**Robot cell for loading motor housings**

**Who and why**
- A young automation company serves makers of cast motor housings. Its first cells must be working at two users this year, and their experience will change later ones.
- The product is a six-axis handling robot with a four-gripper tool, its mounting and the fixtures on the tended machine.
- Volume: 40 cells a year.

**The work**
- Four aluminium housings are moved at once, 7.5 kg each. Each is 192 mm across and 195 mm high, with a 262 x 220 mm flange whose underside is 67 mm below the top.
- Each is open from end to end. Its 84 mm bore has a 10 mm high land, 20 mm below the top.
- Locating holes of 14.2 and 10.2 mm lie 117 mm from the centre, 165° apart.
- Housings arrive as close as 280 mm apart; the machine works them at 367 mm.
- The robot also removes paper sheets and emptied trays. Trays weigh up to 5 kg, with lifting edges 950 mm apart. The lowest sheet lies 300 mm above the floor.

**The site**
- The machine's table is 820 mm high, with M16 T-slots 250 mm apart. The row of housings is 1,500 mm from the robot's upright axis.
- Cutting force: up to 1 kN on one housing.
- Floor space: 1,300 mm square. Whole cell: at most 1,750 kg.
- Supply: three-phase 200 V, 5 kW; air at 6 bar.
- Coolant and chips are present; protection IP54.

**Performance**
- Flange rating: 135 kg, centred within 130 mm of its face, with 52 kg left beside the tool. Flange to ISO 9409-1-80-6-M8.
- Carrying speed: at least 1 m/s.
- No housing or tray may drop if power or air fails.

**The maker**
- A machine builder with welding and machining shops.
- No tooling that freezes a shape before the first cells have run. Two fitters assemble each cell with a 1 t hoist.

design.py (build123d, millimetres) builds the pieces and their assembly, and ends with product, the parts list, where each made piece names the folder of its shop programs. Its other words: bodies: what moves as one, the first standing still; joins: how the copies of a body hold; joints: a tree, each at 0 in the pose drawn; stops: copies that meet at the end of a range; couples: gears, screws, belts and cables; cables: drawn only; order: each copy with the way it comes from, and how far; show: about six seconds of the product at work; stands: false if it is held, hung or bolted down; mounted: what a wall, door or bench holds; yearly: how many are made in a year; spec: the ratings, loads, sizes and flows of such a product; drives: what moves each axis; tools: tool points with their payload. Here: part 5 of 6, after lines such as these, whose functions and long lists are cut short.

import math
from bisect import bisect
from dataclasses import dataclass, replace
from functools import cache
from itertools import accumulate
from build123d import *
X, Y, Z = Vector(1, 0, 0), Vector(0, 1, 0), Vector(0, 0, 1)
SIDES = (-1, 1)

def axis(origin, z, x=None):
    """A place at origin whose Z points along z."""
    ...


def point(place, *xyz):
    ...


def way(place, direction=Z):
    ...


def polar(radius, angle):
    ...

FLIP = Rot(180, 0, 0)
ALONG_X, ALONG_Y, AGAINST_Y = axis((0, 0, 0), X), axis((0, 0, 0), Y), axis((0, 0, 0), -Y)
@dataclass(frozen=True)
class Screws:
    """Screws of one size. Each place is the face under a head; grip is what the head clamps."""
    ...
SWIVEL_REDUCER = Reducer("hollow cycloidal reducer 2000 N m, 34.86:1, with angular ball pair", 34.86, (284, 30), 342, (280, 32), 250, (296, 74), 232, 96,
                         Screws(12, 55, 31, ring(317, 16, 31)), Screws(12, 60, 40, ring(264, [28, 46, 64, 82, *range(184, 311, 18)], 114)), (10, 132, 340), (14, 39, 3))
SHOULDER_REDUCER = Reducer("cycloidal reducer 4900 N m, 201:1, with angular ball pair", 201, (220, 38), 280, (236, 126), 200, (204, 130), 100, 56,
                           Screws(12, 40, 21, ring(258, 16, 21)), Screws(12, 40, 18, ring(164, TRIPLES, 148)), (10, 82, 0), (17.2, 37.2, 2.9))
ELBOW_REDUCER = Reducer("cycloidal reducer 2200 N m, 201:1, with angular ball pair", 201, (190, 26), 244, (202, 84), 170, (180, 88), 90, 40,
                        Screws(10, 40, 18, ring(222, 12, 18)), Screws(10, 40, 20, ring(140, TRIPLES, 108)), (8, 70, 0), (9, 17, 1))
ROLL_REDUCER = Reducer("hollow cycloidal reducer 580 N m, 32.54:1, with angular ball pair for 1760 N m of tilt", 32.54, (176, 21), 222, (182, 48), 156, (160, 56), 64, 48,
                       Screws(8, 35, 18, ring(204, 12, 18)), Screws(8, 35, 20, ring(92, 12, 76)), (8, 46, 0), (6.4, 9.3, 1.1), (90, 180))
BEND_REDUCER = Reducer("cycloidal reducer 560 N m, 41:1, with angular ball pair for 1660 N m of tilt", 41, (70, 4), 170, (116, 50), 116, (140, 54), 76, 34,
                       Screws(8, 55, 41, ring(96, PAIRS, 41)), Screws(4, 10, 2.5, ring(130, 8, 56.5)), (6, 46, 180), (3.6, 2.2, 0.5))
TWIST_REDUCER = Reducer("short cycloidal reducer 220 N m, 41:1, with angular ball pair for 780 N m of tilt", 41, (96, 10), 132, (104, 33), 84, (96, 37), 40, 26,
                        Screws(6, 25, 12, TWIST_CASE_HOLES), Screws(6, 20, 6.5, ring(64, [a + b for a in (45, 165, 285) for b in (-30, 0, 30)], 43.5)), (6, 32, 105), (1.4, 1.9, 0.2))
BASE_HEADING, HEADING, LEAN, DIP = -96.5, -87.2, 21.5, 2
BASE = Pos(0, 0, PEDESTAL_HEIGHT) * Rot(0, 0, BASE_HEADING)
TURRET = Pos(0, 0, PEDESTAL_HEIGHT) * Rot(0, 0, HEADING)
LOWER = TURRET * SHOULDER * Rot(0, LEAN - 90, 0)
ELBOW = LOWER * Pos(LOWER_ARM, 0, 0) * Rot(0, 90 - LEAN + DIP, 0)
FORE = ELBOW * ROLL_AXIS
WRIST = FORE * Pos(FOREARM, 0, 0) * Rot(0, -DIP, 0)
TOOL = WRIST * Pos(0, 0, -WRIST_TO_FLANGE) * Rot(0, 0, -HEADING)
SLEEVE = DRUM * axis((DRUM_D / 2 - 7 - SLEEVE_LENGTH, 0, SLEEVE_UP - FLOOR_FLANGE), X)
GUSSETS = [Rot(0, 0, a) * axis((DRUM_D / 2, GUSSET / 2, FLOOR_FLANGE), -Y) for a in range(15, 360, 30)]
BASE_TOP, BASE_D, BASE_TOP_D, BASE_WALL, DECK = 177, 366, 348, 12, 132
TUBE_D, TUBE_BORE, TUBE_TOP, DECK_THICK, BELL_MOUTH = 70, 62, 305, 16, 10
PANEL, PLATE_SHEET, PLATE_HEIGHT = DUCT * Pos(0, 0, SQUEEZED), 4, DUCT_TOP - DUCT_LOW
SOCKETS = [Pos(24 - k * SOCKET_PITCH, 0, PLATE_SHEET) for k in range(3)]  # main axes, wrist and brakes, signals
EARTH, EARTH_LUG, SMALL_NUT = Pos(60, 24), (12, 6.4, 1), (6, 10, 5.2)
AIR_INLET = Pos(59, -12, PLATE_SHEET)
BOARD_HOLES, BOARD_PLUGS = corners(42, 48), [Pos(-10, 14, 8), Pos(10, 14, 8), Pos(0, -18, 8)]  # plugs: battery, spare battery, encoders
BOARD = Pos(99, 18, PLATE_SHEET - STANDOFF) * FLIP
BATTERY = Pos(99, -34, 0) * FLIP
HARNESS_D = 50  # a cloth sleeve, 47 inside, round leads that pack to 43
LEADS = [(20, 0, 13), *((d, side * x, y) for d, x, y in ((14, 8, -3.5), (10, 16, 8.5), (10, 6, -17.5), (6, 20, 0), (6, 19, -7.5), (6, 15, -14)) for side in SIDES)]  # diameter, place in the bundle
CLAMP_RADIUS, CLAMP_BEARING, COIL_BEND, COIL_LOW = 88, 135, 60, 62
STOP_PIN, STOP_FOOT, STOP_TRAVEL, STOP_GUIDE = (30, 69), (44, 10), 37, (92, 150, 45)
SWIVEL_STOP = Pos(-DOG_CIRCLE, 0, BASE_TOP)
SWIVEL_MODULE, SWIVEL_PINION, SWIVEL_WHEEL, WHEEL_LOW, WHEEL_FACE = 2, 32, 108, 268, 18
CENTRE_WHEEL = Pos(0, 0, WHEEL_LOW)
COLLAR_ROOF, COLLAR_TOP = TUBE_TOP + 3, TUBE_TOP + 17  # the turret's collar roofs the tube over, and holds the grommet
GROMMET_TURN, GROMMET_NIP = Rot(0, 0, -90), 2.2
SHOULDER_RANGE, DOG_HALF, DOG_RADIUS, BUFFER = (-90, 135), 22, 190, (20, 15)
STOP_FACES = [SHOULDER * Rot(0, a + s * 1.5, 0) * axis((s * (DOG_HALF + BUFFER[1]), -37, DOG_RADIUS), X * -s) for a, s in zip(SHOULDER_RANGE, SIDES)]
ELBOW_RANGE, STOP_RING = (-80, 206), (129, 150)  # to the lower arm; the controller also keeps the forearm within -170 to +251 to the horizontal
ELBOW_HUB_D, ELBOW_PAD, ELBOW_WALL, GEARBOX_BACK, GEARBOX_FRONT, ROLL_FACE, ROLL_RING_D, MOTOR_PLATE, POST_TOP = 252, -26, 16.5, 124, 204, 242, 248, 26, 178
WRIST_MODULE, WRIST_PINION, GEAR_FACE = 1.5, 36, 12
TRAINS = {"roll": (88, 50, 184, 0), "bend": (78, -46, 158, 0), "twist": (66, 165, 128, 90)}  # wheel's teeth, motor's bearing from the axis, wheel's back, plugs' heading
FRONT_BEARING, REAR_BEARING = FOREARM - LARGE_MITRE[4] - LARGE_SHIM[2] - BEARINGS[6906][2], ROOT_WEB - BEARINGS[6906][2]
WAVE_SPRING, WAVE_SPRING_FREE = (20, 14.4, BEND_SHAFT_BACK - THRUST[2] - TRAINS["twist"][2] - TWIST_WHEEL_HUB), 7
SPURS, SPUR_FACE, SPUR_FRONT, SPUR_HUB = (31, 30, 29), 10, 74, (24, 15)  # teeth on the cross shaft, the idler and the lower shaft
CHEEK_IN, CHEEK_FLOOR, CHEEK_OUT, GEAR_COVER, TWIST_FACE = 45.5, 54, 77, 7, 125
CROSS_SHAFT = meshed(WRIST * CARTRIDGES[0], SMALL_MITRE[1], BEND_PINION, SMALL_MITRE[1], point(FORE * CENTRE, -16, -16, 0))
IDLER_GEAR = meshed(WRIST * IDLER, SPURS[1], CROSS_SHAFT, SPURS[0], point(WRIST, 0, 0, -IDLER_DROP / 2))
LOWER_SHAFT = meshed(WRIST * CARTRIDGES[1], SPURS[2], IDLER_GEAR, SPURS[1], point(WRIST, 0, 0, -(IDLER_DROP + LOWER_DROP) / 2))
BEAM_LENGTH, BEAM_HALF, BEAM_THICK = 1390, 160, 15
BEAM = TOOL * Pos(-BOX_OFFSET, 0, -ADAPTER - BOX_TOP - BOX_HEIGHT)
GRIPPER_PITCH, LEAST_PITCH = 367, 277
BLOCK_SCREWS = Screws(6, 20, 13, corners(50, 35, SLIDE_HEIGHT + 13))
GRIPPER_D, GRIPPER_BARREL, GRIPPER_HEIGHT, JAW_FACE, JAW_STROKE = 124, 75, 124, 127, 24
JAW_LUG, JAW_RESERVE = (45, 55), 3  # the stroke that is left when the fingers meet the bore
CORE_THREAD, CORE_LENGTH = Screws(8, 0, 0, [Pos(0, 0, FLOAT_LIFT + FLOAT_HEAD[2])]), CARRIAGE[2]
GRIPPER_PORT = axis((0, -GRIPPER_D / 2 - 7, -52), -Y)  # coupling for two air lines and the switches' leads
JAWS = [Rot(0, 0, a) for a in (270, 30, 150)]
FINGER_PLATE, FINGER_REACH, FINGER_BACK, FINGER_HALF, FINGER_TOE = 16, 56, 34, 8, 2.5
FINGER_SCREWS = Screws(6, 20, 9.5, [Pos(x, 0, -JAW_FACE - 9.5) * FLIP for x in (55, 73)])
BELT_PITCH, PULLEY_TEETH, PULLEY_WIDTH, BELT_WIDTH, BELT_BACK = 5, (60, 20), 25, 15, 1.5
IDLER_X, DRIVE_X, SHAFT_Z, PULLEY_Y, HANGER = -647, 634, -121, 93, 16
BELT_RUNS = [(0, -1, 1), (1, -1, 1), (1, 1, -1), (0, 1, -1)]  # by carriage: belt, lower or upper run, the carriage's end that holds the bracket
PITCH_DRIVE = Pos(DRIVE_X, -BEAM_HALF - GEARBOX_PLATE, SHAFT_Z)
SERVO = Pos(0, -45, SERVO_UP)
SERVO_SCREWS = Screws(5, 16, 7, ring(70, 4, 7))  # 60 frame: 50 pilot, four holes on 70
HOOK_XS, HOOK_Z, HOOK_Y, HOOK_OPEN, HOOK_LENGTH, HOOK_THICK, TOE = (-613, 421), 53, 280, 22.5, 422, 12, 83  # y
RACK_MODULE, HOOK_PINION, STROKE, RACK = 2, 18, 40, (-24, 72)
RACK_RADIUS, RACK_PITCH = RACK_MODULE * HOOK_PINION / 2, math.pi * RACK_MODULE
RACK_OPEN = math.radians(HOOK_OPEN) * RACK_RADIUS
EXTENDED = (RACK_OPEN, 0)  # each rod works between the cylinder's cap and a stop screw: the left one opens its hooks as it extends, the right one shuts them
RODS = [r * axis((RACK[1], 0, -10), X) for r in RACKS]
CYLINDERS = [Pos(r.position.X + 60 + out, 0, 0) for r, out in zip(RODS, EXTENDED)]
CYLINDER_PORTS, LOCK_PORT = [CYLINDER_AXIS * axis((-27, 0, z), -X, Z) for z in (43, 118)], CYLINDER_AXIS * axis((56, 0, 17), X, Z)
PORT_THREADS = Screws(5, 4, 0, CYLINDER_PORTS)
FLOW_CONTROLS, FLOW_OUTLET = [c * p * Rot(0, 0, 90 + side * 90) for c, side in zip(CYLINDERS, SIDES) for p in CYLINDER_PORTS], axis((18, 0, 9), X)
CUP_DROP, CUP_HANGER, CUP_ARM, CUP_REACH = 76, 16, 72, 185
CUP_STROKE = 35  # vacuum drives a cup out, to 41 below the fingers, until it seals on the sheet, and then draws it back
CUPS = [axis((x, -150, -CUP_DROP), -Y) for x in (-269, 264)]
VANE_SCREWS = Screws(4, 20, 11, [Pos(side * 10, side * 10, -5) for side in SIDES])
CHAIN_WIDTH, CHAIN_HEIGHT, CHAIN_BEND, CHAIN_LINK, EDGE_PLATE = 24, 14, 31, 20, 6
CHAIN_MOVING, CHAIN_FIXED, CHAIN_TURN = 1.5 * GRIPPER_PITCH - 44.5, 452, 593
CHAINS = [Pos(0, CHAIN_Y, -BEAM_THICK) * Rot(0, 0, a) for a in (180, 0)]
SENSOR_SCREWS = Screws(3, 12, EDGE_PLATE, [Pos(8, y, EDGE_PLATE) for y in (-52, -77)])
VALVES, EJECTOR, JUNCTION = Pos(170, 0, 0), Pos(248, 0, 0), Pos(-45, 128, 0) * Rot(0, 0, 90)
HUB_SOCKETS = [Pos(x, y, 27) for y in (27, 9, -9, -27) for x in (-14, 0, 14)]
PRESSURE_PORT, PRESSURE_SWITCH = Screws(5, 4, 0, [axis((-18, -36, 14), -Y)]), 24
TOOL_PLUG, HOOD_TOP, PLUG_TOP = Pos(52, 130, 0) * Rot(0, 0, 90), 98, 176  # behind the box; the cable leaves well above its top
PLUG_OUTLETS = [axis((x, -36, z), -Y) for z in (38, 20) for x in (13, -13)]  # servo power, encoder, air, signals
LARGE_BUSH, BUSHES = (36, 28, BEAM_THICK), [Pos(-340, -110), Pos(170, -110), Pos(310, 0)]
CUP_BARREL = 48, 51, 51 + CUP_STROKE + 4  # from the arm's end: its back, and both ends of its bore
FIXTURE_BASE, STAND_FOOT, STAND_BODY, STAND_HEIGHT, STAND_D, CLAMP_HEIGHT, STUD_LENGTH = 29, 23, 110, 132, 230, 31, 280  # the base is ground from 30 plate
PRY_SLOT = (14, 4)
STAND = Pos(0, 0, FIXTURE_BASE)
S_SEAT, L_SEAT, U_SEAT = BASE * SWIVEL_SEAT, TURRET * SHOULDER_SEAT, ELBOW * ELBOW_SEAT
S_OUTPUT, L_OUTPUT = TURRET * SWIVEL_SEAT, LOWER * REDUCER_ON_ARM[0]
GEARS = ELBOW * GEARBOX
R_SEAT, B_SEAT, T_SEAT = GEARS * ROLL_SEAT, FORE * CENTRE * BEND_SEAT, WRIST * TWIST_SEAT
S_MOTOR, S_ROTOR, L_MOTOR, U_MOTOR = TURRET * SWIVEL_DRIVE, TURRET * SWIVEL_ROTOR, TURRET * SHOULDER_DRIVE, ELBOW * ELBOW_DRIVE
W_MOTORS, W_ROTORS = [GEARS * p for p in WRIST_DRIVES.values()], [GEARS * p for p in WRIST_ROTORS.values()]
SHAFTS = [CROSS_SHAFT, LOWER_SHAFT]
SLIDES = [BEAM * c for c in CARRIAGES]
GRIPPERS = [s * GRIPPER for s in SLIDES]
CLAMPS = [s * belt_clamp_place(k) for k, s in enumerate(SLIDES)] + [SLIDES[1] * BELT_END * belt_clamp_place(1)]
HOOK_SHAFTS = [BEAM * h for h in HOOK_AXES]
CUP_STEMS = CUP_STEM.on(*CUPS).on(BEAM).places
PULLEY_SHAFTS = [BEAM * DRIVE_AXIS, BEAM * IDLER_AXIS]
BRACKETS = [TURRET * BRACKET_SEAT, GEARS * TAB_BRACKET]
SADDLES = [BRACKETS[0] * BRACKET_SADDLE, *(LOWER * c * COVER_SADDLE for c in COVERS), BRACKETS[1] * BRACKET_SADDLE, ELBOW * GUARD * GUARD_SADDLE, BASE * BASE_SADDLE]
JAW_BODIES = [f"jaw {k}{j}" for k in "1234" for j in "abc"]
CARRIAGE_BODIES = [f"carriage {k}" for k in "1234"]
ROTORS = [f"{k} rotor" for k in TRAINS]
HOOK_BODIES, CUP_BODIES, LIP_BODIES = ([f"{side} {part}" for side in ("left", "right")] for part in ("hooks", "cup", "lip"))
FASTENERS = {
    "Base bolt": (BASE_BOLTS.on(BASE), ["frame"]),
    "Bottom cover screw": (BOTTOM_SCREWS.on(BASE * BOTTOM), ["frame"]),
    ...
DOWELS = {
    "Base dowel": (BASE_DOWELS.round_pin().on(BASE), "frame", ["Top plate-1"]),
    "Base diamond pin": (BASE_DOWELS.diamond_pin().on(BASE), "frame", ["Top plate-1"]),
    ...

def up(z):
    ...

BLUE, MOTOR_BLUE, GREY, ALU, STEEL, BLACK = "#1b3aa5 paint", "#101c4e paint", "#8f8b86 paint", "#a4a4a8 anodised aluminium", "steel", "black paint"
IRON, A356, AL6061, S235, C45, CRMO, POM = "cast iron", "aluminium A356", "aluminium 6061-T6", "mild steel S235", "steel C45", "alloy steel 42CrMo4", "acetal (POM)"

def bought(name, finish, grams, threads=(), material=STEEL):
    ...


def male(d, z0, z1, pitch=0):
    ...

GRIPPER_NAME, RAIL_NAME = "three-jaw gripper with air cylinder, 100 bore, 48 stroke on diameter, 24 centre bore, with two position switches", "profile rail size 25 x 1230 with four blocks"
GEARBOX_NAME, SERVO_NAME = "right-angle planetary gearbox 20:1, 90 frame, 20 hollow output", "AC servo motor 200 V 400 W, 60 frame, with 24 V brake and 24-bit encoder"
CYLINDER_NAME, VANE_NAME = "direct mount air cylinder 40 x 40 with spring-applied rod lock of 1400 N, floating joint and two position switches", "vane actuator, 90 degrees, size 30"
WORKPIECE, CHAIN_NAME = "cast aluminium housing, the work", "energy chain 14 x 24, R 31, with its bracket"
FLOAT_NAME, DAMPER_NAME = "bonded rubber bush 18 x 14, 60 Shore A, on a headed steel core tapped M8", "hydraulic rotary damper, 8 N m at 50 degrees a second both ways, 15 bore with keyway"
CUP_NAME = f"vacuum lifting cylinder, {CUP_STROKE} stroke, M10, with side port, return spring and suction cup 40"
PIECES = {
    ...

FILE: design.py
    "Saddle": bought("conduit saddle 50", "zinc steel", 110), "Cable clip": bought("rubber-lined P-clip 20 for M6", "zinc steel", 22),
    "Cable guide": bought("sliding cable guide 20 with trumpet eye on a steel foot, for M6", "zinc steel", 30),
    "Needle cup": bought("drawn cup needle bearing HK1412", STEEL, 11),

    "Thrust washer": bought("bronze thrust washer 14 x 26 x 1", "bronze", 3, material="phosphor bronze"),
    "Wave spring": bought(f"wave spring with shim ends 14.4 x 20, free length {WAVE_SPRING_FREE}, 15 N/mm", STEEL, 2, material="spring steel"),
    "Large shim": bought("shim rings 30 x 35, a pack of 1 mm", STEEL, 2), "Small shim": bought("shim rings DIN 988 12 x 18, a pack of 1 mm", STEEL, 1),
    "Large mitre gear": bought("carburised and lapped mitre gear, module 2, 30 teeth, 30 bore with keyway", STEEL, 145),
    "Small mitre gear": bought("carburised and lapped mitre gear, module 1.5, 22 teeth, 12 bore with keyway", STEEL, 45),
    "Rail": bought(RAIL_NAME, "blackened steel", 3300), "Rail block": bought(RAIL_NAME, STEEL, 450, BLOCK_SCREWS.threads()),
    "Float bush": bought(FLOAT_NAME, "black rubber", 2.5, material="rubber NR"), "Float core": bought(FLOAT_NAME, "zinc steel", 21, CORE_THREAD.threads(CORE_LENGTH)),
    "Gripper": bought(GRIPPER_NAME, ALU, 4600, material=AL6061), "Jaw": bought(GRIPPER_NAME, STEEL, 300, FINGER_SCREWS.threads()),
    "Large pulley": bought("timing pulley S5M, 60 teeth, 15 bore with keyway", ALU, 380, material=AL6061),
    "Small pulley": bought("timing pulley S5M, 20 teeth, 15 bore with keyway", ALU, 35, material=AL6061),
    "Outer belt": bought("steel cord timing belt S5M 15 x 2860, 600 N", "black rubber", 140, material="TPU"),
    "Inner belt": bought("open-ended steel cord timing belt S5M 15 x 2660, 600 N", "black rubber", 130, material="TPU"),
    "Gearbox": bought(GEARBOX_NAME, ALU, 2800, SERVO_SCREWS.on(SERVO).threads(), AL6061), "Gearbox output": bought(GEARBOX_NAME, "blackened steel", 600), "Gearbox input": bought(GEARBOX_NAME, STEEL, 700),
    "Pitch servo": bought(SERVO_NAME, "#3a3a3c paint", 1300), "Pitch rotor": bought(SERVO_NAME, STEEL, 400),
    "Shaft collar": bought("slit clamp collar 15 x 34 x 13 with bearing nose and M4 screw", "blackened steel", 62),
    "Hook pinion": bought("spur gear, module 2, 18 teeth, 15 bore with keyway", "blackened steel", 160, [{"male": False, "d": 5, "pitch": 0.8, "from": [0, 14.5, 15], "to": [0, 7.5, 15]}]),
    "Rack": bought("rack, module 2, 20 x 20, end tapped M10", STEEL, 220, Screws(10, 12, 0, [axis((RACK[1], 0, -10), X)]).threads()),
    "Cylinder": bought(CYLINDER_NAME, "stainless steel", 850, PORT_THREADS.threads(7)), "Rod": bought(CYLINDER_NAME, "chrome", 280, male(10, 0, -12)),
    "Flow control": bought("meter-out flow control elbow M5 for 6 mm tube, with lock nut", "light grey plastic", 7, male(5, 0, -PORT_THREADS.length), "PBT-GF30"), "Stop nut": {"bought": "ISO4032 M8"},
    "Damper": bought(DAMPER_NAME, "zinc steel", 130), "Damper rotor": bought(DAMPER_NAME, STEEL, 60),
    "Light barrier": bought("through-beam photoelectric sensor 24 V on bracket", "grey plastic", 40, material="PBT-GF30"),
    "Part sensor": bought("diffuse photoelectric sensor 24 V", "black plastic", 25, SENSOR_SCREWS.threads(11), "PBT-GF30"),
    "Vane actuator": bought(VANE_NAME, ALU, 160, VANE_SCREWS.threads(), AL6061), "Vane shaft": bought(VANE_NAME, STEEL, 40),
    "Cup stem": bought(CUP_NAME, "chrome", 55, male(10, 0, -12)), "Suction cup": bought(CUP_NAME, "chrome", 65),
    "Energy chain": bought(CHAIN_NAME, "black plastic", 45, material="PA6-GF30"), "Chain bracket": bought(CHAIN_NAME, "black plastic", 5, material="PA6-GF30"),
    "Valve manifold": bought("manifold of six 5/2 double solenoid valves with pilot check valves and one 3/2 single solenoid valve, 24 V 1 W, with IO-Link node of 16 outputs", "light grey plastic", 640,
                             PRESSURE_PORT.threads(), "PBT-GF30"),
    "Pressure switch": bought("miniature pressure switch 24 V, M5, set to 4.5 bar", "grey plastic", 10, male(PRESSURE_PORT.d, 0, -PRESSURE_PORT.length), "PBT-GF30"),
    "Ejector": bought("vacuum ejector with 24 V solenoid valve and digital vacuum switch", "light grey plastic", 250, material="PBT-GF30"),
    "Junction block": bought("M8 sensor junction block 24 V, IO-Link hub with 24 inputs on twelve ports", "black plastic", 150, material="PBT-GF30"),
    "Tool connector": bought("keyed modular connector 10B in surface housing with hood, stand pipe and trumpet gland: 500 V 16 A, shielded, signal and 8 mm air modules", "grey paint", 580, material=A356),
    "Limit switch": bought("roller lever limit switch 24 V 1 A", "grey plastic", 70, material="PBT-GF30"),
    "Eye bolt": bought("lifting eye bolt DIN 580 M12", "zinc steel", 170, male(12, 0, -20)),
    "Clamp washer": bought("heavy washer DIN 6340 17 x 45 x 6", "blackened steel", 64),
    "Stud": {"bought": f"ROD M16x{STUD_LENGTH}"}, **{name: {"bought": "ISO4032 M16"} for name in ("Clamp nut", "Lock nut")},
}
PIECES["Fixture base"]["threads"] = Screws(16, FIXTURE_BASE, 0, [STAND]).threads(FIXTURE_BASE - PRY_SLOT[1])


def one(*names):
    return [f"{name}-1" for name in names]


def nth(name, *numbers):
    return [f"{name}-{k}" for k in numbers]


def first(count, *names):
    return [copy for name in names for copy in nth(name, *range(1, count + 1))]


def share(name, k=0, of=1):
    """The k-th of that many equal shares of a set of screws, as (copy, place)."""
    places = FASTENERS[name][0].places
    return [(f"{name}-{i + 1}", p) for i, p in enumerate(places) if i * of // len(places) == k]


def motor(joint, k=1):
    return [f"{joint} {part}-{k}" for part in ("motor", "brake", "encoder")]


BODIES = {
    "frame": [],
    "swivel stop": one("Stop pin"),
    "turret": one("Turret", "Swivel output", "Swivel output O-ring", "Lip seal", "Tube grommet", "Pinion bearing", "Harness bracket", "Saddle", "Shoulder reducer", "Shoulder O-ring") + first(2, "Large motor O-ring", "Buffer") + motor("Swivel") + motor("Shoulder"),
    "centre wheel": one("Centre wheel", "Swivel input"),
    "swivel rotor": one("Swivel rotor", "Swivel pinion", "Pinion bearing inner", "Pinion circlip"),
    "shoulder rotor": one("Shoulder rotor", "Shoulder input"),
    "lower arm": one("Lower arm", "Shoulder output", "Elbow output") + first(2, "Arm cover") + nth("Saddle", 2, 3),
    "elbow": one("Elbow housing", "Elbow reducer", "Elbow O-ring", "Motor plate", "Roll reducer", "Roll O-ring", "Tail bearing", "Small cable bush", "Harness guard") + ["Saddle-4", "Saddle-5", "Harness bracket-2"]
    + first(4, "Medium motor O-ring") + motor("Elbow") + [copy for k in (1, 2, 3) for copy in motor("Wrist", k)],
    "elbow rotor": one("Elbow rotor", "Elbow input"),
    **{f"{train} rotor": [f"Wrist rotor-{k}", f"{train.title()} pinion-1"] for k, train in enumerate(TRAINS, 1)},
    "roll wheel": one("Roll wheel", "Roll input"),
    "forearm": one("Forearm", "Forearm root", "Roll output", "Roll output O-ring", "Head cap", "Bend reducer", "Bend O-ring", "Wrist seal", "Support bearing", "Cable clip", "Cable guide") + first(2, "Tube bearing"),
    "bend shaft": one("Bend shaft", "Bend wheel", "Large mitre gear", "Large shim") + first(2, "Tube bearing inner", "Needle cup", "Tube key") + first(3, "Large circlip"),
    "twist shaft": one("Twist shaft", "Twist wheel", "Small mitre gear", "Tail bearing inner", "Wave spring") + first(2, "Gear key", "Small circlip", "Thrust washer"),
    "bend input": ["Bend input-1", "Large mitre gear-2", "Large circlip-4"],
    "wrist": one("Wrist body", "Wrist cap", "Cap O-ring", "Bend output", "Support bearing inner", "Idler pin", "Idler bearing inner", "Gear cover", "Cover gasket", "Twist reducer", "Twist O-ring") + first(2, "Cartridge")
    + first(4, "Cartridge bearing") + ["Small circlip-8"],
    "cross shaft": ["Cross shaft-1", "Small mitre gear-2", "Upper spur-1", "Gear key-3", "Spur key-1", *nth("Small shim", 1, 3), *nth("Small circlip", 3, 6), *nth("Cartridge bearing inner", 1, 2)],
    "idler": one("Idler gear", "Idler bearing", "Idler circlip"),
    "lower shaft": ["Cross shaft-2", "Small mitre gear-3", "Lower spur-1", "Gear key-4", "Spur key-2", *nth("Small shim", 2, 4), *nth("Small circlip", 4, 7), *nth("Cartridge bearing inner", 3, 4)],
    "twist input": ["Twist input-1", "Small mitre gear-4", "Small circlip-5"],
    "tool": one("Twist output", "Tool flange", "Adapter", "Box top", "Beam", "Outer belt", "Inner belt", "Gearbox plate", "Gearbox", "Pitch servo", "Valve manifold", "Ejector",
                "Junction block", "Tool connector", "Limit switch", "Pressure switch", "Tension bar") + first(2, "Box side", "Rail", "Rack guide", "Jack nut", "Stop nut", "Damper", "Cylinder", "Cup hanger", "Vane actuator", "Chain bracket")
    + first(3, "Box web", "Hanger", "Large cable bush") + first(4, "Pivot block", "Stop block", "Flow control") + first(7, "Tool bearing"),
    "pitch rotor": one("Pitch rotor", "Gearbox input"),
    "drive shaft": one("Drive shaft", "Gearbox output", "Gearbox key", "Pulley key", "Large pulley", "Small pulley") + ["Tool bearing inner-3", "Pulley circlip-3"],
    "idler shaft": ["Idler shaft-1", "Pulley key-2", "Large pulley-2", "Small pulley-2", *first(2, "Tool bearing inner", "Pulley circlip")],
    **{body: [f"Carriage-{k}", f"Gripper-{k}", f"Belt bracket {'ABCD'[k - 1]}-1", f"Belt clamp-{k}", *nth("Rail block", 2 * k - 1, 2 * k), *(f"Float {part}-{3 * k - i}" for part in ("bush", "core") for i in range(3)), *extra]
       for k, (body, extra) in enumerate(zip(CARRIAGE_BODIES, (one("Workpiece", "Chain plate", "Energy chain"), ["Workpiece-2", "Belt clamp-5", *one("Sensor plate", "Part sensor")], ["Clear workpiece-1"],
                                                    ["Workpiece-3", "Chain plate-2", "Energy chain-2"])), 1)},
    **{body: [f"Jaw-{k}", f"Finger-{k}"] for k, body in enumerate(JAW_BODIES, 1)},
    **{body: [f"Hook shaft-{k}", f"Hook pinion-{k}", f"Pinion key-{k}", f"Damper key-{k}", f"Damper rotor-{k}", *(f"{name}-{i}" for name in ("Hook", "Hook key", "Shaft collar") for i in (2 * k - 1, 2 * k)), *nth("Tool bearing inner", 2 * k + 2, 2 * k + 3)]
       + first(2, "Light barrier") * (k == 1) for k, body in enumerate(HOOK_BODIES, 1)},
    **{f"{side} rack": [f"Rack-{k}", f"Rod-{k}"] for k, side in enumerate(("left", "right"), 1)},
    **{body: [f"Vane shaft-{k}", f"Cup arm-{k}", f"Cup stem-{k}"] for k, body in enumerate(CUP_BODIES, 1)},
    **{body: [f"Suction cup-{k}"] for k, body in enumerate(LIP_BODIES, 1)},
}
for fastener, (_, owners) in FASTENERS.items():
    for index, owner in enumerate(owners):
        BODIES[owner] += [copy for copy, _ in share(fastener, index, len(owners))]
for dowel, (pins, owner, _) in DOWELS.items():
    BODIES[owner] += first(len(pins.places), dowel)


def joined(how, *pairs):
    return [[a if a[-1].isdigit() else a + "-1", b if b[-1].isdigit() else b + "-1", how] for a, b in pairs]


JOINS = [
    # MAG fillet welds
    *joined("weld", ("Drum", "Floor flange"), ("Top plate", "Drum"), ("Cable sleeve", "Drum"), *((g, p) for g in first(len(GUSSETS), "Gusset") for p in ("Drum", "Floor flange"))),
    *joined("press", *((s, "Connector plate") for s in first(4, "Standoff")), ("Lip seal", "Turret"), ("Head cap", "Forearm"), ("Idler pin", "Wrist body"),
            *((f"{name}-{k + 1}", hosts[k % len(hosts)]) for name, (pins, _, hosts) in DOWELS.items() for k in range(len(pins.places))),
            ("Pinion bearing inner", "Swivel pinion"), ("Tube bearing-1", "Forearm root"), ("Tube grommet", "Turret"), ("Drain grommet", "Bottom cover"), ("Tail bearing", "Motor plate"),
            ("Small cable bush", "Motor plate"), *((b, "Beam") for b in first(3, "Large cable bush")),
            ("Tail bearing inner", "Twist shaft"), ("Support bearing inner", "Cartridge-1"),  # these two are push fits, so that plate and cartridge come off by hand
            ("Wrist seal", "Forearm"), ("Support bearing", "Forearm"), ("Idler bearing", "Idler gear"), ("Idler bearing inner", "Idler pin"),
            *((c, "Bend shaft") for c in ["Tube bearing inner-2", *first(2, "Needle cup")]),
            *((f"Cartridge bearing-{k}", f"Cartridge-{(k + 1) // 2}") for k in range(1, 5)), *((f"Cartridge bearing inner-{k}", f"Cross shaft-{(k + 1) // 2}") for k in range(1, 5)),
            *((f"Float bush-{k + 1}", f"Carriage-{k // 3 + 1}") for k in range(12)),
            *zip(first(7, "Tool bearing"), first(3, "Hanger") + first(4, "Pivot block")),
            *zip(first(7, "Tool bearing inner"), ["Idler shaft", "Idler shaft", "Drive shaft", *nth("Hook shaft", 1, 1, 2, 2)]),
            *((f"{size} centre pin-{k}", f"Stand-{k}") for size in ("Large", "Small") for k in range(1, 5))),
    *joined("clamp", *zip(first(4, "Shaft collar"), nth("Hook shaft", 1, 1, 2, 2))),
    *joined("rests", *zip(first(4, "Clamp"), nth("Clear workpiece", 2, 3, 4, 5))),
]


def hinge(name, on, place, moves=None, limits=None, now=0):
    return {"name": name, "type": "hinge", "on": on, "moves": moves or name, "at": place.position, "axis": way(place), **({"range": [v - now for v in limits]} if limits else {})}


def slide(name, on, place, direction, limits):
    return {"name": name, "type": "slide", "on": on, "moves": name, "at": place.position, "axis": way(place, direction), "range": list(limits)}


def geared(follows, drive, ratio, between, **more):
    return {"follows": follows, "drive": drive, "ratio": ratio, "between": between, **more}


OUTER_TRAVEL = 1.5 * (GRIPPER_PITCH - LEAST_PITCH)
PITCH_TURN = OUTER_TRAVEL / (PULLEY_TEETH[0] * BELT_PITCH) * 360
JOINTS = [
    hinge("swivel", "frame", S_OUTPUT, "turret", (-180, 180), HEADING - BASE_HEADING),
    hinge("shoulder", "turret", LOWER * ALONG_Y, "lower arm", SHOULDER_RANGE, LEAN),
    hinge("elbow", "lower arm", ELBOW * AGAINST_Y, "elbow", ELBOW_RANGE, LEAN - DIP),
    hinge("roll", "elbow", R_SEAT, "forearm", (-360, 360), 180),
    hinge("bend", "forearm", WRIST * ALONG_Y, "wrist", (-125, 125), 90 - DIP),
    hinge("twist", "wrist", TOOL * FLIP, "tool", (-360, 360), HEADING),
    slide("swivel stop", "frame", BASE * SWIVEL_STOP * up(STOP_FOOT[1]), Y, (-STOP_TRAVEL, STOP_TRAVEL)),
    hinge("centre wheel", "turret", TURRET * CENTRE_WHEEL), hinge("swivel rotor", "turret", S_MOTOR), hinge("shoulder rotor", "turret", L_MOTOR), hinge("elbow rotor", "elbow", U_MOTOR),
    *(hinge(name, "elbow", place) for name, place in zip(ROTORS, W_MOTORS)),
    hinge("roll wheel", "elbow", R_SEAT), hinge("bend shaft", "forearm", GEARS * up(REAR_BEARING)), hinge("twist shaft", "elbow", GEARS * up(GEARBOX_BACK)), hinge("bend input", "forearm", B_SEAT),
    hinge("cross shaft", "wrist", CROSS_SHAFT * up(CHEEK_IN)), hinge("idler", "wrist", IDLER_GEAR * up(SPUR_FRONT - SPUR_FACE)), hinge("lower shaft", "wrist", LOWER_SHAFT * up(CHEEK_IN)), hinge("twist input", "wrist", T_SEAT),
    hinge("pitch", "tool", PULLEY_SHAFTS[0], "drive shaft", (-PITCH_TURN, 0)), hinge("idler shaft", "tool", PULLEY_SHAFTS[1] * up(PULLEY_Y)), hinge("pitch rotor", "tool", BEAM * PITCH_DRIVE * SERVO),
    *(slide(body, "tool", place, X, sorted((0, (1.5 - k) * OUTER_TRAVEL / 1.5))) for k, (body, place) in enumerate(zip(CARRIAGE_BODIES, SLIDES))),
    *(slide(body, CARRIAGE_BODIES[k // 3], GRIPPERS[k // 3] * JAWS[k % 3] * Pos(60, 0, -104), X, (JAW_RESERVE - JAW_STROKE, JAW_RESERVE)) for k, body in enumerate(JAW_BODIES)),
    *(slide(f"{side} rack", "tool", BEAM * rod, Z, (out - RACK_OPEN, out)) for side, rod, out in zip(("left", "right"), RODS, EXTENDED)),
    *(hinge(body, "tool", place, limits=(0, HOOK_OPEN)) for body, place in zip(HOOK_BODIES, HOOK_SHAFTS)),
    *(hinge(body, "tool", BEAM * place, limits=(0, 90)) for body, place in zip(CUP_BODIES, CUPS)),
    *({**slide(body, arm, stem * up(CUP_BARREL[1]), Z, (0, CUP_STROKE)), "after": {arm: 90}, "holds_by": "load"} for body, arm, stem in zip(LIP_BODIES, CUP_BODIES, CUP_STEMS)),
]
# The wrist is a differential: roll also turns the bend and twist motors, and bend the twist motor, by one turn of the shaft for each of the joint.
RATIO = {train: teeth / WRIST_PINION for train, (teeth, _, _, _) in TRAINS.items()}
COUPLES = [
    geared("centre wheel", "swivel", SWIVEL_REDUCER.ratio, one("Swivel input", "Swivel output"), unit=True),
    geared("swivel rotor", "centre wheel", SWIVEL_WHEEL / SWIVEL_PINION, one("Swivel pinion", "Centre wheel")),
    geared("shoulder rotor", "shoulder", -SHOULDER_REDUCER.ratio, one("Shoulder input", "Shoulder output"), unit=True),
    geared("elbow rotor", "elbow", -ELBOW_REDUCER.ratio, one("Elbow input", "Elbow output"), unit=True),
    geared("roll wheel", "roll", ROLL_REDUCER.ratio, one("Roll input", "Roll output"), unit=True),
    geared("roll rotor", "roll wheel", -RATIO["roll"], one("Roll pinion", "Roll wheel")),
    geared("bend input", "bend", BEND_REDUCER.ratio, one("Bend input", "Bend output"), unit=True),
    geared("bend shaft", "bend input", 1, nth("Large mitre gear", 1, 2)),
    geared("bend rotor", "bend shaft", -RATIO["bend"], one("Bend pinion", "Bend wheel")),
    geared("twist input", "twist", -TWIST_REDUCER.ratio, one("Twist input", "Twist output"), unit=True),
    geared("lower shaft", "twist input", -1, nth("Small mitre gear", 3, 4)),
    geared("idler", "lower shaft", -SPURS[2] / SPURS[1], one("Idler gear", "Lower spur")),
    geared("cross shaft", "idler", -SPURS[1] / SPURS[0], one("Upper spur", "Idler gear")),
    geared("twist shaft", "cross shaft", 1, nth("Small mitre gear", 1, 2)),
    geared("twist rotor", "twist shaft", -RATIO["twist"], one("Twist pinion", "Twist wheel")),
    geared("pitch rotor", "pitch", 20, one("Gearbox input", "Gearbox output"), unit=True),
    *({"follows": "idler shaft", "drive": "pitch", "between": nth(pulley, 2, 1), "belt": belt} for pulley, belt in (("Small pulley", "Inner belt-1"), ("Large pulley", "Outer belt-1"))),
    *(geared(body, "pitch", run * PULLEY_TEETH[belt] * BELT_PITCH / 360, [f"Belt clamp-{k}", ("Large pulley-1", "Small pulley-1")[belt]])
      for k, (body, (belt, run, _)) in enumerate(zip(CARRIAGE_BODIES, BELT_RUNS), 1)),
    *(geared(body, f"{body.split()[0]} rack", -side * math.degrees(1 / RACK_RADIUS), [f"Hook pinion-{k}", f"Rack-{k}"]) for k, (body, side) in enumerate(zip(HOOK_BODIES, SIDES), 1)),
]


def drive(joint, fixed, moving, rated, peak, speed, brake=True, **more):
    return {"joint": joint, "by": [fixed, moving], "rated": rated, "peak": peak, "speed": speed, "brake": brake, **more}


FLANGE_LOAD, TOOL_MASS = 135, 83  # kg: the rated load, with its centre within 130 of the flange, and the empty tool's share of it
TOOL_TILT = 8
PITCH_TORQUE = 8  # the amplifier's limit, of 23 that motor and gearbox give: 500 N in the inner belt if its gripper jams; moving takes 3.5, and each run is set to 100 N
DRIVES = [
    drive("swivel", *one("Swivel motor", "Swivel rotor"), 1850, 4400, 180),
    drive("shoulder", *one("Shoulder motor", "Shoulder rotor"), 4850, 7750, 178),
    drive("elbow", *one("Elbow motor", "Elbow rotor"), 2165, 3900, 178),
    drive("roll", "Wrist motor-1", "Wrist rotor-1", 560, 1200, 250),
    drive("bend", "Wrist motor-2", "Wrist rotor-2", 560, 1200, 250, **{"with": "roll"}),
    drive("twist", "Wrist motor-3", "Wrist rotor-3", 147, 310, 360, **{"with": "bend"}),  # and with roll
    drive("pitch", *one("Pitch servo", "Pitch rotor"), PITCH_TORQUE, PITCH_TORQUE, 300),
    *(drive(f"{side} rack", f"Cylinder-{k}", f"Rod-{k}", 550, 660, 15) for k, side in enumerate(("left", "right"), 1)),
    *(drive(body, f"Vane actuator-{k}", f"Vane shaft-{k}", 1.8, 2.2, 180, False) for k, body in enumerate(CUP_BODIES, 1)),
    *(drive(body, f"Gripper-{k // 3 + 1}", f"Jaw-{k + 1}", 260, 310, 60, False, **({"with": JAW_BODIES[k - k % 3]} if k % 3 else {})) for k, body in enumerate(JAW_BODIES)),
]


def put(copies, direction, travel=60):
    return [{"put": one(copies) if isinstance(copies, str) else copies, "from": direction, "travel": travel}]


def each(copies, directions, travel=60):
    return [step for copy, direction in zip(copies, directions) for step in put([copy], direction, travel)]


def sprung(*copies):
    return [{"put": [copy], "in_place": "opened"} for copy in copies]


def keyed(copy, shaft, outward):
    """A key that is dropped into its seat inside a housing."""
    return [{"put": [copy], "path": [way(shaft, X) * 5, outward * 80]}]


def screw(name, k=0, of=1):
    """One step for each direction from which screws of the set go in."""
    ways = {}
    for copy, place in share(name, k, of):
        ways.setdefault(tuple(round(v, 6) + 0 for v in way(place)), []).append(copy)
    return [step for direction, copies in ways.items() for step in put(copies, direction, FASTENERS[name][0].length + 4)]


def pinned(name):
    dowels = DOWELS[name][0]
    return put(first(len(dowels.places), name), way(dowels.places[0]), dowels.length)


def singly(name):
    return [step for copy, place in share(name) for step in put([copy], way(place), FASTENERS[name][0].length + 16)]


def rail_screws():
    """The blocks are run aside to reach the screws that they cover."""
    covered = [copy for copy, place in share("Rail screw") if round(abs((BEAM.inverse() * place).position.X)) in (180, 240, 540, 600)]
    aside = {f"Rail block-{k}": X * (72 if k < 5 else -72) for k in range(1, 9)}
    return [*put([copy for copy, _ in share("Rail screw") if copy not in covered], -Z, 40), {**put(covered, -Z, 40)[0], "aside": aside}]


def group(name, inner, direction, travel):
    return [{"group": name, "steps": inner}, *put(["@" + name], direction, travel)]


def start(*copies):
    return [{"put": list(copies)}]


def race(name, k=1):
    return [f"{name}-{k}", f"{name} inner-{k}"]


def servo(joint, k, place, o_ring, gear, gear_screw, flange_screws):
    """A motor with its gear drawn on, set onto its O-ring and screwed down."""
    bearing = [*start(*one(gear)), *put(race("Pinion bearing"), -way(place), 90), *sprung("Pinion circlip-1")]
    inner = [*start(*motor(joint, k), f"{joint} rotor-{k}"), *(group("pinion", bearing, way(place), 70) if joint == "Swivel" else put(gear, way(place), 70)), *screw(*gear_screw)]
    return [*put([o_ring], -way(place), 20), *group(f"{joint.lower()} drive {k}", inner, -way(place), 260), *screw(*flange_screws)]


def reducer(joint, place, parts=("reducer", "output", "input")):
    return [*put(f"{joint} O-ring", way(place), 20), *put(one(*(f"{joint} {part}" for part in parts)), way(place), 200), *screw(f"{joint} case screw")]


def mitre_reducer(joint, place, gear, circlip):
    unit = [*start(*one(f"{joint} reducer", f"{joint} output", f"{joint} input")), *put([gear], -way(place), 30), *sprung(circlip)]
    return [*put(f"{joint} O-ring", way(place), 60), *group(f"{joint.lower()} unit", unit, way(place), 100), *screw(f"{joint} case screw")]


def cartridge(k, spur):
    shaft = SHAFTS[k - 1]
    inner = [*start(f"Cartridge-{k}"), *put(race("Cartridge bearing", 2 * k - 1), -CHEEK, 15), *put([f"Cross shaft-{k}"], CHEEK, 60), *put(race("Cartridge bearing", 2 * k), CHEEK, 30),
             *each(nth("Small shim", k, k + 2), (-CHEEK, CHEEK), 25), *put([f"Gear key-{k + 2}", f"Spur key-{k}"], way(shaft, X), 35), *put([f"Small mitre gear-{k + 1}"], -CHEEK, 25), *sprung(f"Small circlip-{k + 2}")]
    return [*group(f"cartridge {k}", inner, CHEEK, 80), *screw("Cartridge screw", k - 1, 2), *put(spur, CHEEK, 20), *sprung(f"Small circlip-{k + 5}")]


def hook_unit(k):
    shaft, side = HOOK_SHAFTS[k - 1], way(HOOK_SHAFTS[k - 1])
    pair = 2 * k - 1, 2 * k
    inner = [*start(f"Hook shaft-{k}"), *put([f"Pinion key-{k}"], way(shaft, X), 10), *put([f"Hook pinion-{k}"], side, 320), *screw("Pinion set screw", k - 1, 2),
             *put([f"Damper key-{k}"], way(shaft, X), 10), *put([f"Damper-{k}", f"Damper rotor-{k}"], side, 210)]
    for i, out in zip(pair, (-Y, Y)):
        inner += [*put([f"Pivot block-{i}"], out, 190), *put(race("Tool bearing", i + 3), out, 180), *put([f"Shaft collar-{i}"], out, 170)]
    inner += [{"put": [copy], "path": [way(place) * 30, way(place, X) * 80]} for copy, place in share("Damper screw", k - 1, 2)]
    inner += [*put(nth("Hook key", *pair), way(shaft, X), 10), *each(nth("Hook", *pair), (-side, side), 20), *screw("Hook set screw", k - 1, 2)]
    if k == 1:
        inner += [*each(first(2, "Light barrier"), (side, -side), 20), *screw("Barrier screw")]
    pusher = [*start(f"Cylinder-{k}", f"Rod-{k}"), *put([f"Rack-{k}"], -X, 20), *put(nth("Flow control", *pair), -Y, 10)]
    stop = [*start(f"Stop block-{k}"), *screw("Rack stop screw", k - 1, 2), *put([f"Stop nut-{k}"], X, 25)]
    return [*put([f"Rack guide-{k}"], Z), *screw("Rack guide screw", k - 1, 2), *group(f"stop {k}", stop, Z, 60), *screw("Stop screw", k - 1, 4), *group(f"pusher {k}", pusher, Z, 60),
            *screw("Cylinder screw", k - 1, 2), *group(f"hook unit {k}", inner, Z, 500), *screw("Pivot screw", k - 1, 2)]


def cup_unit(k):
    inner = [*start(f"Cup hanger-{k}"), *put([f"Vane actuator-{k}", f"Vane shaft-{k}"], Y, 50), *screw("Vane actuator screw", k - 1, 2), *put([f"Cup arm-{k}"], -Y, 30),
             *screw("Cup arm set screw", k - 1, 2), *put([f"Cup stem-{k}", f"Suction cup-{k}"], -X, 20)]
    return [*group(f"cup unit {k}", inner, -Y, 100), *screw("Cup hanger screw", k - 1, 2)]


def carriage_unit(k):
    bushes = [step for i in range(3 * k - 2, 3 * k + 1) for step in put([f"Float bush-{i}", f"Float core-{i}"], Z, 30)]
    return group(f"carriage {k}", [*start(f"Carriage-{k}"), *bushes], -Z, 60)


def gripper_unit(k):
    jaws = range(3 * k - 2, 3 * k + 1)
    return [*put([f"Gripper-{k}", *nth("Jaw", *jaws)], -Z, 140), *screw("Gripper screw", k - 1, 4), *put(nth("Finger", *jaws), -Z, 30)]


def pulleys(k, shaft):
    return [*start(shaft), *put([f"Pulley key-{k}"], X, 10), *put([f"Large pulley-{k}"], Y, 80), *put([f"Small pulley-{k}"], Y, 60)]


def hung(k, out):
    return [*put(race("Tool bearing", k), out, 30), *sprung(f"Pulley circlip-{k}"), *put([f"Hanger-{k}"], out, 30)]


LEFT, AHEAD, REAR, CHEEK = way(TURRET, Y), way(GEARS), way(BASE * PANEL), way(WRIST, -Y)
PEDESTAL_STEPS = [
    *start("Floor flange-1"), *put("Drum", Z, 30), *put(first(len(GUSSETS), "Gusset"), Z, 620), *put("Cable sleeve", way(SLEEVE), 160), *put("Top plate", Z, 30), *pinned("Base dowel"), *pinned("Base diamond pin"),
]
ARM_STEPS = [
    *group("base", [*start("Base-1"), *screw("Base grease plug"), {"put": ["Saddle-6"], "path": [Z * -4, way(SADDLES[5], Y) * 20, Z * -130]}, *screw("Base saddle screw"),
                    *put("Bottom gasket", -Z, 30), *put("Bottom cover", -Z, 30), *screw("Bottom cover screw"), *put("Drain grommet", -Z, 20)], Z, 60), *screw("Base bolt"),
    *put("Stop pin", Z), *put("Stop guide", Z, 80), *screw("Stop guide screw"), *put("Tube gasket", Z), *put("Cable tube", Z), *screw("Cable tube screw"), *put("Panel gasket", REAR, 20),
    *group("connector panel", [*start("Connector plate-1"), *put(first(4, "Standoff"), REAR, 12), *put(one("Socket", "Wrist socket", "Signal socket"), REAR, 30), *screw("Socket screw"), *put("Air inlet", REAR, 20), *put("Air inlet nut", -REAR, 20),
                               *screw("Earth screw"), *put("Earth lug", -REAR, 20), *put("Earth nut", -REAR, 20), *put("Battery board", -REAR, 30), *screw("Board screw"), *put("Encoder battery", -REAR, 30), *screw("Battery screw")], REAR, 40), *screw("Connector plate screw"),
    *reducer("Swivel", S_SEAT), *put("Centre wheel", Z), *screw("Centre wheel screw"), *put("Swivel output O-ring", Z), *group("turret", [*start("Turret-1"), *put("Lip seal", -Z)], Z, 100), *screw("Turret screw"),
    *screw("Turret grease plug"), *put("Tube grommet", Z, 20),
    *servo("Swivel", 1, S_MOTOR, "Large motor O-ring-1", "Swivel pinion", ("Swivel pinion screw",), ("Large motor screw", 0, 2)),
    *each(first(2, "Buffer"), [way(TURRET * f) for f in STOP_FACES], 12), *reducer("Shoulder", L_SEAT, ("reducer", "output")),
    *servo("Shoulder", 1, L_MOTOR, "Large motor O-ring-2", "Shoulder input", ("Shoulder gear screw",), ("Large motor screw", 1, 2)),
    *put("Lower arm", -LEFT, 250), *screw("Shoulder output screw"), *put(first(2, "Arm cover"), -LEFT), *screw("Arm cover screw"), *put("Harness bracket", way(BRACKETS[0], X)), *screw("Bracket screw", 0, 2),
    *group("elbow unit", [*start("Elbow housing-1"), *reducer("Elbow", U_SEAT, ("reducer", "output")), *screw("Elbow grease plug")], LEFT, 100), *screw("Elbow output screw"),
    *servo("Elbow", 1, U_MOTOR, "Medium motor O-ring-1", "Elbow input", ("Elbow gear screw",), ("Medium motor screw", 0, 4)),
    *reducer("Roll", R_SEAT), *put("Roll wheel", -AHEAD, 100), *screw("Roll wheel screw"),
    *put("Roll output O-ring", AHEAD, 20), *put("Forearm root", AHEAD), *screw("Roll output screw"), *put(race("Tube bearing", 1), AHEAD, 140),
    *group("forearm", [*start("Forearm-1"), *put(race("Support bearing"), -CHEEK, 120), *put("Wrist seal", CHEEK, 20)], AHEAD, 60), *singly("Forearm screw"),
    *group("wrist shafts", [*start("Bend shaft-1"), *each(first(2, "Needle cup"), (-AHEAD, AHEAD), 20), *put(race("Tube bearing", 2), AHEAD, 40), *put("Large shim", AHEAD, 30), *put(["Tube key-2"], LEFT, 15),
                            *put("Twist shaft", AHEAD, 900), *put(["Thrust washer-2"], AHEAD, 25), *put(["Gear key-2"], LEFT, 20), *put("Large mitre gear", AHEAD, 50), *sprung("Large circlip-3"),
                            *put("Small mitre gear", AHEAD, 25), *sprung("Small circlip-2")], AHEAD, 980), *screw("Keeper screw"),

    *sprung("Large circlip-2"), *keyed("Tube key-1", GEARS, -AHEAD), *put("Bend wheel", -AHEAD, 80), *sprung("Large circlip-1"), *put("Thrust washer", -AHEAD, 60), *put("Wave spring", -AHEAD, 60),
    *keyed("Gear key-1", GEARS, -AHEAD), *put("Twist wheel", -AHEAD, 60), *sprung("Small circlip-1"), *pinned("Plate dowel"), *pinned("Plate diamond pin"),
    {"group": "motor plate", "steps": [*start("Motor plate-1"), *put(race("Tail bearing"), AHEAD, 20)]}, {"put": ["@motor plate"], "path": [AHEAD * -10, way(ELBOW) * 320]}, *singly("Motor plate screw"), *screw("Gear room plug"), *put("Small cable bush", -AHEAD, 30), *screw("Head grease plug"),
    *put(["Harness bracket-2"], -AHEAD), *screw("Bracket screw", 1, 2), *put(one("Cable clip", "Cable guide"), -way(FORE), 30), *screw("Clip screw"),
    *(step for k, train in enumerate(TRAINS, 1) for step in servo("Wrist", k, W_MOTORS[k - 1], f"Medium motor O-ring-{k + 1}", f"{train.title()} pinion", ("Wrist pinion screw", k - 1, 3), ("Medium motor screw", k, 4))),
    *put("Harness guard", -LEFT, 30), *screw("Guard screw"), *each(first(5, "Saddle"), [way(s) for s in SADDLES], 50), *screw("Saddle screw"), *screw("Arm saddle screw"),
    # The wrist body is centred on the support bearing by its cartridge first; the pin ring's fit leaves it that freedom until its screws are tightened.
    *group("wrist body", [*start("Wrist body-1"), *put("Idler pin", CHEEK, 40), *screw("Wrist grease plug")], -Z, 200), *cartridge(1, "Upper spur"), *cartridge(2, "Lower spur"),
    *mitre_reducer("Bend", B_SEAT, "Large mitre gear-2", "Large circlip-4"), *screw("Bend output screw"), *put("Cap O-ring", -CHEEK, 20), *put("Wrist cap", -CHEEK, 30), *screw("Wrist cap screw"),
    *group("idler", [*start("Idler gear-1"), *put(race("Idler bearing"), CHEEK, 20), *sprung("Idler circlip-1")], CHEEK, 20),
    *sprung("Small circlip-8"), *pinned("Cover dowel"), *pinned("Cover diamond pin"), *put("Cover gasket", CHEEK, 20), *put("Gear cover", CHEEK, 20),
    *screw("Gear cover screw"), *screw("Cover grease plug"), *put("Head cap", AHEAD, 60),
    *mitre_reducer("Twist", T_SEAT, "Small mitre gear-4", "Small circlip-5"), *put("Tool flange", -Z, 20), *screw("Twist output screw"), *pinned("Flange diamond pin"),
]
TOOL_STEPS = [
    *start("Beam-1"), *put(first(3, "Large cable bush"), Z, 20), *put(first(2, "Web foot dowel"), Z, 20), *put(first(3, "Box web"), Z), *screw("Web foot screw"), *each(first(2, "Box side"), (-Y, Y), 20), *screw("Box side screw"),
    *pinned("Web top dowel"), *put("Box top", Z), *screw("Web top screw"), *pinned("Adapter diamond pin"), *pinned("Gearbox dowel"), *pinned("Gearbox diamond pin"),
    *(step for k in (0, 1) for step in put([f"Rail-{k + 1}", *nth("Rail block", *range(k + 1, 9, 2))], -Z)), *rail_screws(), *hook_unit(1), *hook_unit(2),
    *put(nth("Stop block", 3, 4), -Z), *screw("Stop screw", 1, 2), *(step for k in range(1, 5) for step in carriage_unit(k)), *screw("Block screw"),
    *put(first(2, "Chain plate"), -Y, 100), *group("part sensor", [*start("Sensor plate-1"), *put("Part sensor", Y, 20), *screw("Sensor screw")], -Y, 100), *screw("Edge plate screw"),
    *({"put": [f"Energy chain-{k}", f"Chain bracket-{k}"], "path": [Y * -6, Z * -120]} for k in (1, 2)), *screw("Chain top screw"), *screw("Chain end screw"),
    *group("idler unit", [*pulleys(2, "Idler shaft-1"), *hung(1, -Y), *hung(2, Y)], -Z, 200), *group("pulley unit", [*pulleys(1, "Drive shaft-1"), *hung(3, Y)], -Z, 200), *screw("Hanger screw"),
    *group("tensioner", [*start("Tension bar-1"), *screw("Jack screw"), *put(first(2, "Jack nut"), -X, 20)], -Z, 60), *screw("Tension bar screw"),
    *put("Gearbox key", X, 10), *put("Gearbox plate", -Y, 110), *screw("Gearbox plate screw"), *put(one("Gearbox", "Gearbox output", "Gearbox input"), -Y, 110), *screw("Gearbox screw"),
    *put(one("Pitch servo", "Pitch rotor"), Z, 40), *screw("Servo screw"),
    *put([f"Belt bracket {k}-1" for k in "ABCD"], Y, 100), *screw("Belt bracket screw"),
    # The endless outer belt is laid round its pulleys before the outer hangers go on. The inner one is threaded, and drawn without the gap between its ends
    *({"put": one(belt), "in_place": "wound"} for belt in ("Outer belt", "Inner belt")),
    *each(first(5, "Belt clamp"), [way(c) for c in CLAMPS], 6), *screw("Belt clamp screw"),
    *(step for k in range(1, 5) for step in gripper_unit(k)), *screw("Finger screw"),
    *cup_unit(1), *cup_unit(2),
    *put(one("Valve manifold", "Ejector", "Junction block", "Tool connector"), Z, 140), *screw("Unit screw"), *put("Pressure switch", -Y, 10), *put("Limit switch", X, 100), *screw("Limit switch screw"),
]
FIXTURE_STEPS = [
    *start("Fixture plate-1"), *put(first(3, "Leg"), -Z), *screw("Leg screw"), *put(first(2, "Eye bolt"), Z, 30), *pinned("Station dowel"), *pinned("Station diamond pin"),
    *put(first(4, "Fixture base"), Z), *screw("Fixture screw"), *put(first(4, "Stand"), Z), *screw("Stand screw"), *put(first(4, "Large centre pin", "Small centre pin"), Z, 30), *put(first(4, "Stud"), Z, 180),
    *put(first(4, "Lock nut"), Z, 280), *put(nth("Clear workpiece", 2, 3, 4, 5), Z, 260),
    *put(first(4, "Clamp"), Z, 90), *put(first(4, "Clamp washer"), Z, 60), *put(first(4, "Clamp nut"), Z, 50),
]
JAWS_CLOSED = {copy: way(GRIPPERS[k // 3] * JAWS[k % 3], X) * -2 * FINGER_TOE for k, body in enumerate(JAW_BODIES) for copy in BODIES[body]}
ORDER = [
    *PEDESTAL_STEPS, *ARM_STEPS, *put("Adapter", -Z, 20), *screw("Flange screw"), *group("tool", TOOL_STEPS, -Z, 200), *singly("Adapter screw"),
    {**put(first(3, "Workpiece") + ["Clear workpiece-1"], -Z, 80)[0], "aside": JAWS_CLOSED}, *group("fixtures", FIXTURE_STEPS, -Y, 600),
]

# ================================================================ electrics and air
# The cabinet (3 x 200 V, 5 kVA) with its breaker and fuses is left out, as is the fence round the cell; its cables end at the three keyed sockets in the base.
#   Earth: from the power sockets to their own stud on the connector plate, and on a core of each motor's lead to that motor's frame.
#   Drive rail: 283 V DC link, one amplifier for each motor. The stop buttons on cabinet and pendant drop its contactors and the brake rail.
#     shoulder 5.9 kW, 44 A, 70 A peak: socket (100 A contacts), harness, 14 mm lead of 6 mm2 for 90 C
#     swivel 3 kW, 24 A, 56 A peak: socket (70 A contacts), harness, 14 mm lead of 6 mm2
#     elbow 2.7 kW, 21 A, 38 A peak: socket (70 A contacts), harness, 10 mm lead of 2.5 mm2 for 90 C
#     roll, bend and twist 1.3 kW, 11 A, 28 A peak each: wrist socket (40 A contacts), harness, 10 mm leads of 2.5 mm2
#     pitch 400 W, 2.8 A, 8.5 A peak: wrist socket (40 A contacts), harness, tool cable, tool connector (16 A contacts), 7 mm lead of 0.75 mm2
#   Brake rail: 24 V 6 A, one switched output for each of the seven brakes (0.3 to 1 A): wrist socket (10 A contacts), a pair in its motor's lead.
#   Encoder rail: 5 V 1.5 A from the amplifiers, serial data back to them: signal socket, harness, 6 mm leads; the pitch servo's by the tool connector's shielded module.
#     With the cabinet off, the 3.6 V battery feeds the encoders (0.5 mA) through the battery board.
#   Tool rail: 24 V 2 A and two IO-Link lines from the master in the cabinet: signal socket, harness, tool cable, tool connector.
#     Line 1, the manifold's node, 14 outputs of 16: the ejector; the twelve coils of six valves (one for each gripper, one for both hook cylinders, one for both
#     vane actuators), which stay as they are when the power fails; and the valve that releases both rod locks, which vents then.
#     Line 2, the junction block, 17 inputs of 24, two to a port and a lead from each: four ports for the grippers' eight switches, two for the cylinders' four,
#     and one each for light barrier, part sensor, vacuum switch, limit switch and pressure switch. Under 4.5 bar the controller locks the hooks and stops.
#   Air: 6 bar from the inlet union, through harness, tool cable and the tool connector's air module to the manifold and on to the ejector; the actuators are rated at 5.
# Leads and tubes that run together are drawn as one sleeve. The tool cable is a PUR hybrid cable that runs outside the wrist. Its bow from the elbow to the clip
# gives a full turn of roll each way. Its spiral lies round the forearm between clip and guide, pays out through the guide for bend and twist, and draws the cable
# back, so that the short free end stays 50 or more above the tool's plates. Past a quarter turn of twist that end lies round the wrist body.
def cable(d, *stops, finish="black rubber"):
    """Through (body, point) or (body, point, direction); a free direction runs from the stop before to the one after."""
    spots = [stop[1] for stop in stops]
    ways = [stop[2] if len(stop) > 2 else spots[min(k + 1, len(spots) - 1)] - spots[max(k - 1, 0)] for k, stop in enumerate(stops)]
    return {"d": d, "finish": finish, "through": [[stop[0], stop[1], direction.normalized()] for stop, direction in zip(stops, ways)]}


def on(body, frame):
    """Stops on a body, in the frame given."""
    return lambda x, y, z, direction=None: (body, point(frame, x, y, z), *([way(frame, direction)] if direction else []))


def plugged(body, place):
    return body, place.position, -way(place)


def saddled(k):
    return ("turret", "lower arm", "lower arm", "elbow", "elbow")[k], point(SADDLES[k], 0, 0, HARNESS_D / 2 + 0.5), way(SADDLES[k], X) * (-1 if k == 0 else 1)


def motor_leads(body, place, m, power_d, branch, *between):
    return [cable(d, branch, *between[k], plugged(body, place * m.plug(k))) for k, d in enumerate((power_d, 6))]


def gripper_lead(k, *before):
    return cable(8, *before, on(CARRIAGE_BODIES[k], GRIPPERS[k])(-24 if k == 3 else 24 if k == 0 else -30, -96, -46), plugged(CARRIAGE_BODIES[k], GRIPPERS[k] * GRIPPER_PORT))


def spiral_stops():
    """Round the forearm, a stop at each eighth of a turn, and one in the bend at each end."""
    radius, pitch, turns = SPIRAL
    stop = lambda x, angle, slope: on("forearm", FORE * SPIRAL_START * Rot(angle, 0, 0))(x, 0, -radius, Y + X * slope)
    return [stop(-21, -27, 1.1), *(stop(pitch * k / 8, 45 * k, pitch / 2 / math.pi / radius) for k in range(round(8 * turns) + 1)), stop(pitch * turns + 21, 360 * turns + 27, 1.1)]


def coil_places():
    """Along the loose leads in the base, a place at each eighth of a turn: out from the saddle, along the wall, back in, and up."""
    wide, high = COIL_BEND * (1 + math.sqrt(2)), DECK - DECK_THICK - HARNESS_D / 2 - 0.5
    arcs = [(polar((CLAMP_RADIUS - wide) / 2, CLAMP_BEARING), (CLAMP_RADIUS + wide) / 2, 4), ((0, 0), wide, 2), ((-COIL_BEND, -COIL_BEND), COIL_BEND, 4)]
    level = [(centre, radius) for centre, radius, count in arcs for _ in range(count)]
    return [*(Pos(*centre, max(high - 6 * k, COIL_LOW)) * Rot(0, 0, CLAMP_BEARING - 45 * k) * axis((radius, 0, 0), -Y, -X) for k, (centre, radius) in enumerate(level)),
            *(Pos(-COIL_BEND, 0, COIL_LOW + COIL_BEND) * Rot(0, -a, 0) * axis((0, 0, -COIL_BEND), X, -Y) for a in (45, 90))]


def loose_lead(d, x, y):
    """One lead of the bundle, from the base's saddle round the coil and up the tube to the turret's grommet."""
    return cable(d, *(on("frame", BASE * place)(x, y, 0, Z) for place in COIL), *(on("turret", TURRET * GROMMET_TURN)(x, y, z, Z) for z in (COLLAR_ROOF, COLLAR_TOP + 10)))


def cup_loop(cup):
    """A cup's vacuum tube hangs in a loop behind its arm, which gives the length for the quarter turn down."""
    radius, low, stop = 22, -28, on("tool", BEAM * cup * Pos(-CUP_ARM - 4, 0, -24))
    return [stop(-2 * radius, low, 0, -Y), stop(-radius, low - radius, 0, X), stop(0, low, 0, Y)]


def chain_stops(k):
    inside = on(CARRIAGE_BODIES[k], BEAM * CHAINS[k // 3])
    top = -3 - CHAIN_HEIGHT / 2
    return [inside(CHAIN_FIXED - 10, 0, top, X), inside(CHAIN_TURN, 0, top, X), inside(CHAIN_TURN + CHAIN_BEND, 0, top - CHAIN_BEND, -Z), inside(CHAIN_TURN, 0, top - 2 * CHAIN_BEND, -X),
            inside(CHAIN_MOVING + 48, 0, top - 2 * CHAIN_BEND, -X)]


in_base, in_duct, on_turret, on_arm, on_elbow, on_beam = on("frame", BASE), on("frame", BASE * PANEL), on("turret", TURRET), on("lower arm", LOWER), on("elbow", ELBOW), on("tool", BEAM)
SPIRAL, SPIRAL_START = (80, 21, 3.875), Pos(664, 0, 0) * Rot(24, 0, 0)  # radius, pitch, turns
COIL = coil_places()
BASE_RUN, ELBOW_BRANCH = [in_base(-165, 0, 92), on("frame", BASE * COIL[0])(0, 0, 0, Z)], on_elbow(-5, 60, 382, Y - X)
ABOVE_GROMMET = on_turret(0, 0, COLLAR_TOP + 10, Z)
LEFT_DROP, RIGHT_DROP, MIDDLE_DROP = (on_beam(b.position.X, b.position.Y, -BEAM_THICK / 2, -Z) for b in BUSHES)
SERVO_OUT, ENCODER_OUT, AIR_OUT, SIGNAL_OUT = (on("tool", BEAM * TOOL_PLUG * p)(0, 0, 2, Z) for p in PLUG_OUTLETS)
HUB_PORTS = [on("tool", BEAM * JUNCTION)(*s.position, Z) for s in HUB_SOCKETS]
PAST_PLUG = [on_beam(20, 168, 36, X), on_beam(104, 168, 32, X)]
HOOK_PORTS, LOCK_PORTS = [plugged("tool", BEAM * f * FLOW_OUTLET) for f in FLOW_CONTROLS], [plugged("tool", BEAM * c * LOCK_PORT) for c in CYLINDERS]
CABLES = [
    *(cable(d, in_duct(s.position.X, 0, PLATE_SHEET - 22, -Z), *BASE_RUN) for s, d in zip(SOCKETS, (30, 25, 22))),
    cable(8, in_duct(AIR_INLET.position.X, AIR_INLET.position.Y, PLATE_SHEET - 14, -Z), *BASE_RUN, finish="blue plastic"),
    *(cable(5, in_duct(s.position.X, 45, PLATE_SHEET - 22, -Z), in_duct((s.position.X + EARTH.position.X) / 2, 36, -42), in_duct(EARTH.position.X, EARTH.position.Y + 8, -2, Z), finish="#8fbf20 plastic") for s in SOCKETS[:2]),
    cable(3, in_duct(BATTERY.position.X, -34, -19, -Z), in_duct(BATTERY.position.X - 4, -16, -36), in_duct(*(BOARD * BOARD_PLUGS[0]).position, Z)),
    cable(4, in_duct(*(BOARD * BOARD_PLUGS[2]).position, -Z), in_duct(65, 10, -75), *BASE_RUN),
    *(loose_lead(*lead) for lead in LEADS),
    cable(HARNESS_D, ABOVE_GROMMET, saddled(0), on_turret(-275, -200, 445), on_turret(-210, -355, 415), on_turret(-15, -380, 420), on_arm(20, -300, 25), saddled(1), saddled(2),
          on_arm(725, -375, -5), on_elbow(85, -395, -60), on_elbow(285, -295, -5), saddled(4), on_elbow(282, -232, 310), on_elbow(115, -198, 390), saddled(3), ELBOW_BRANCH, finish="#3a3836 rubber"),
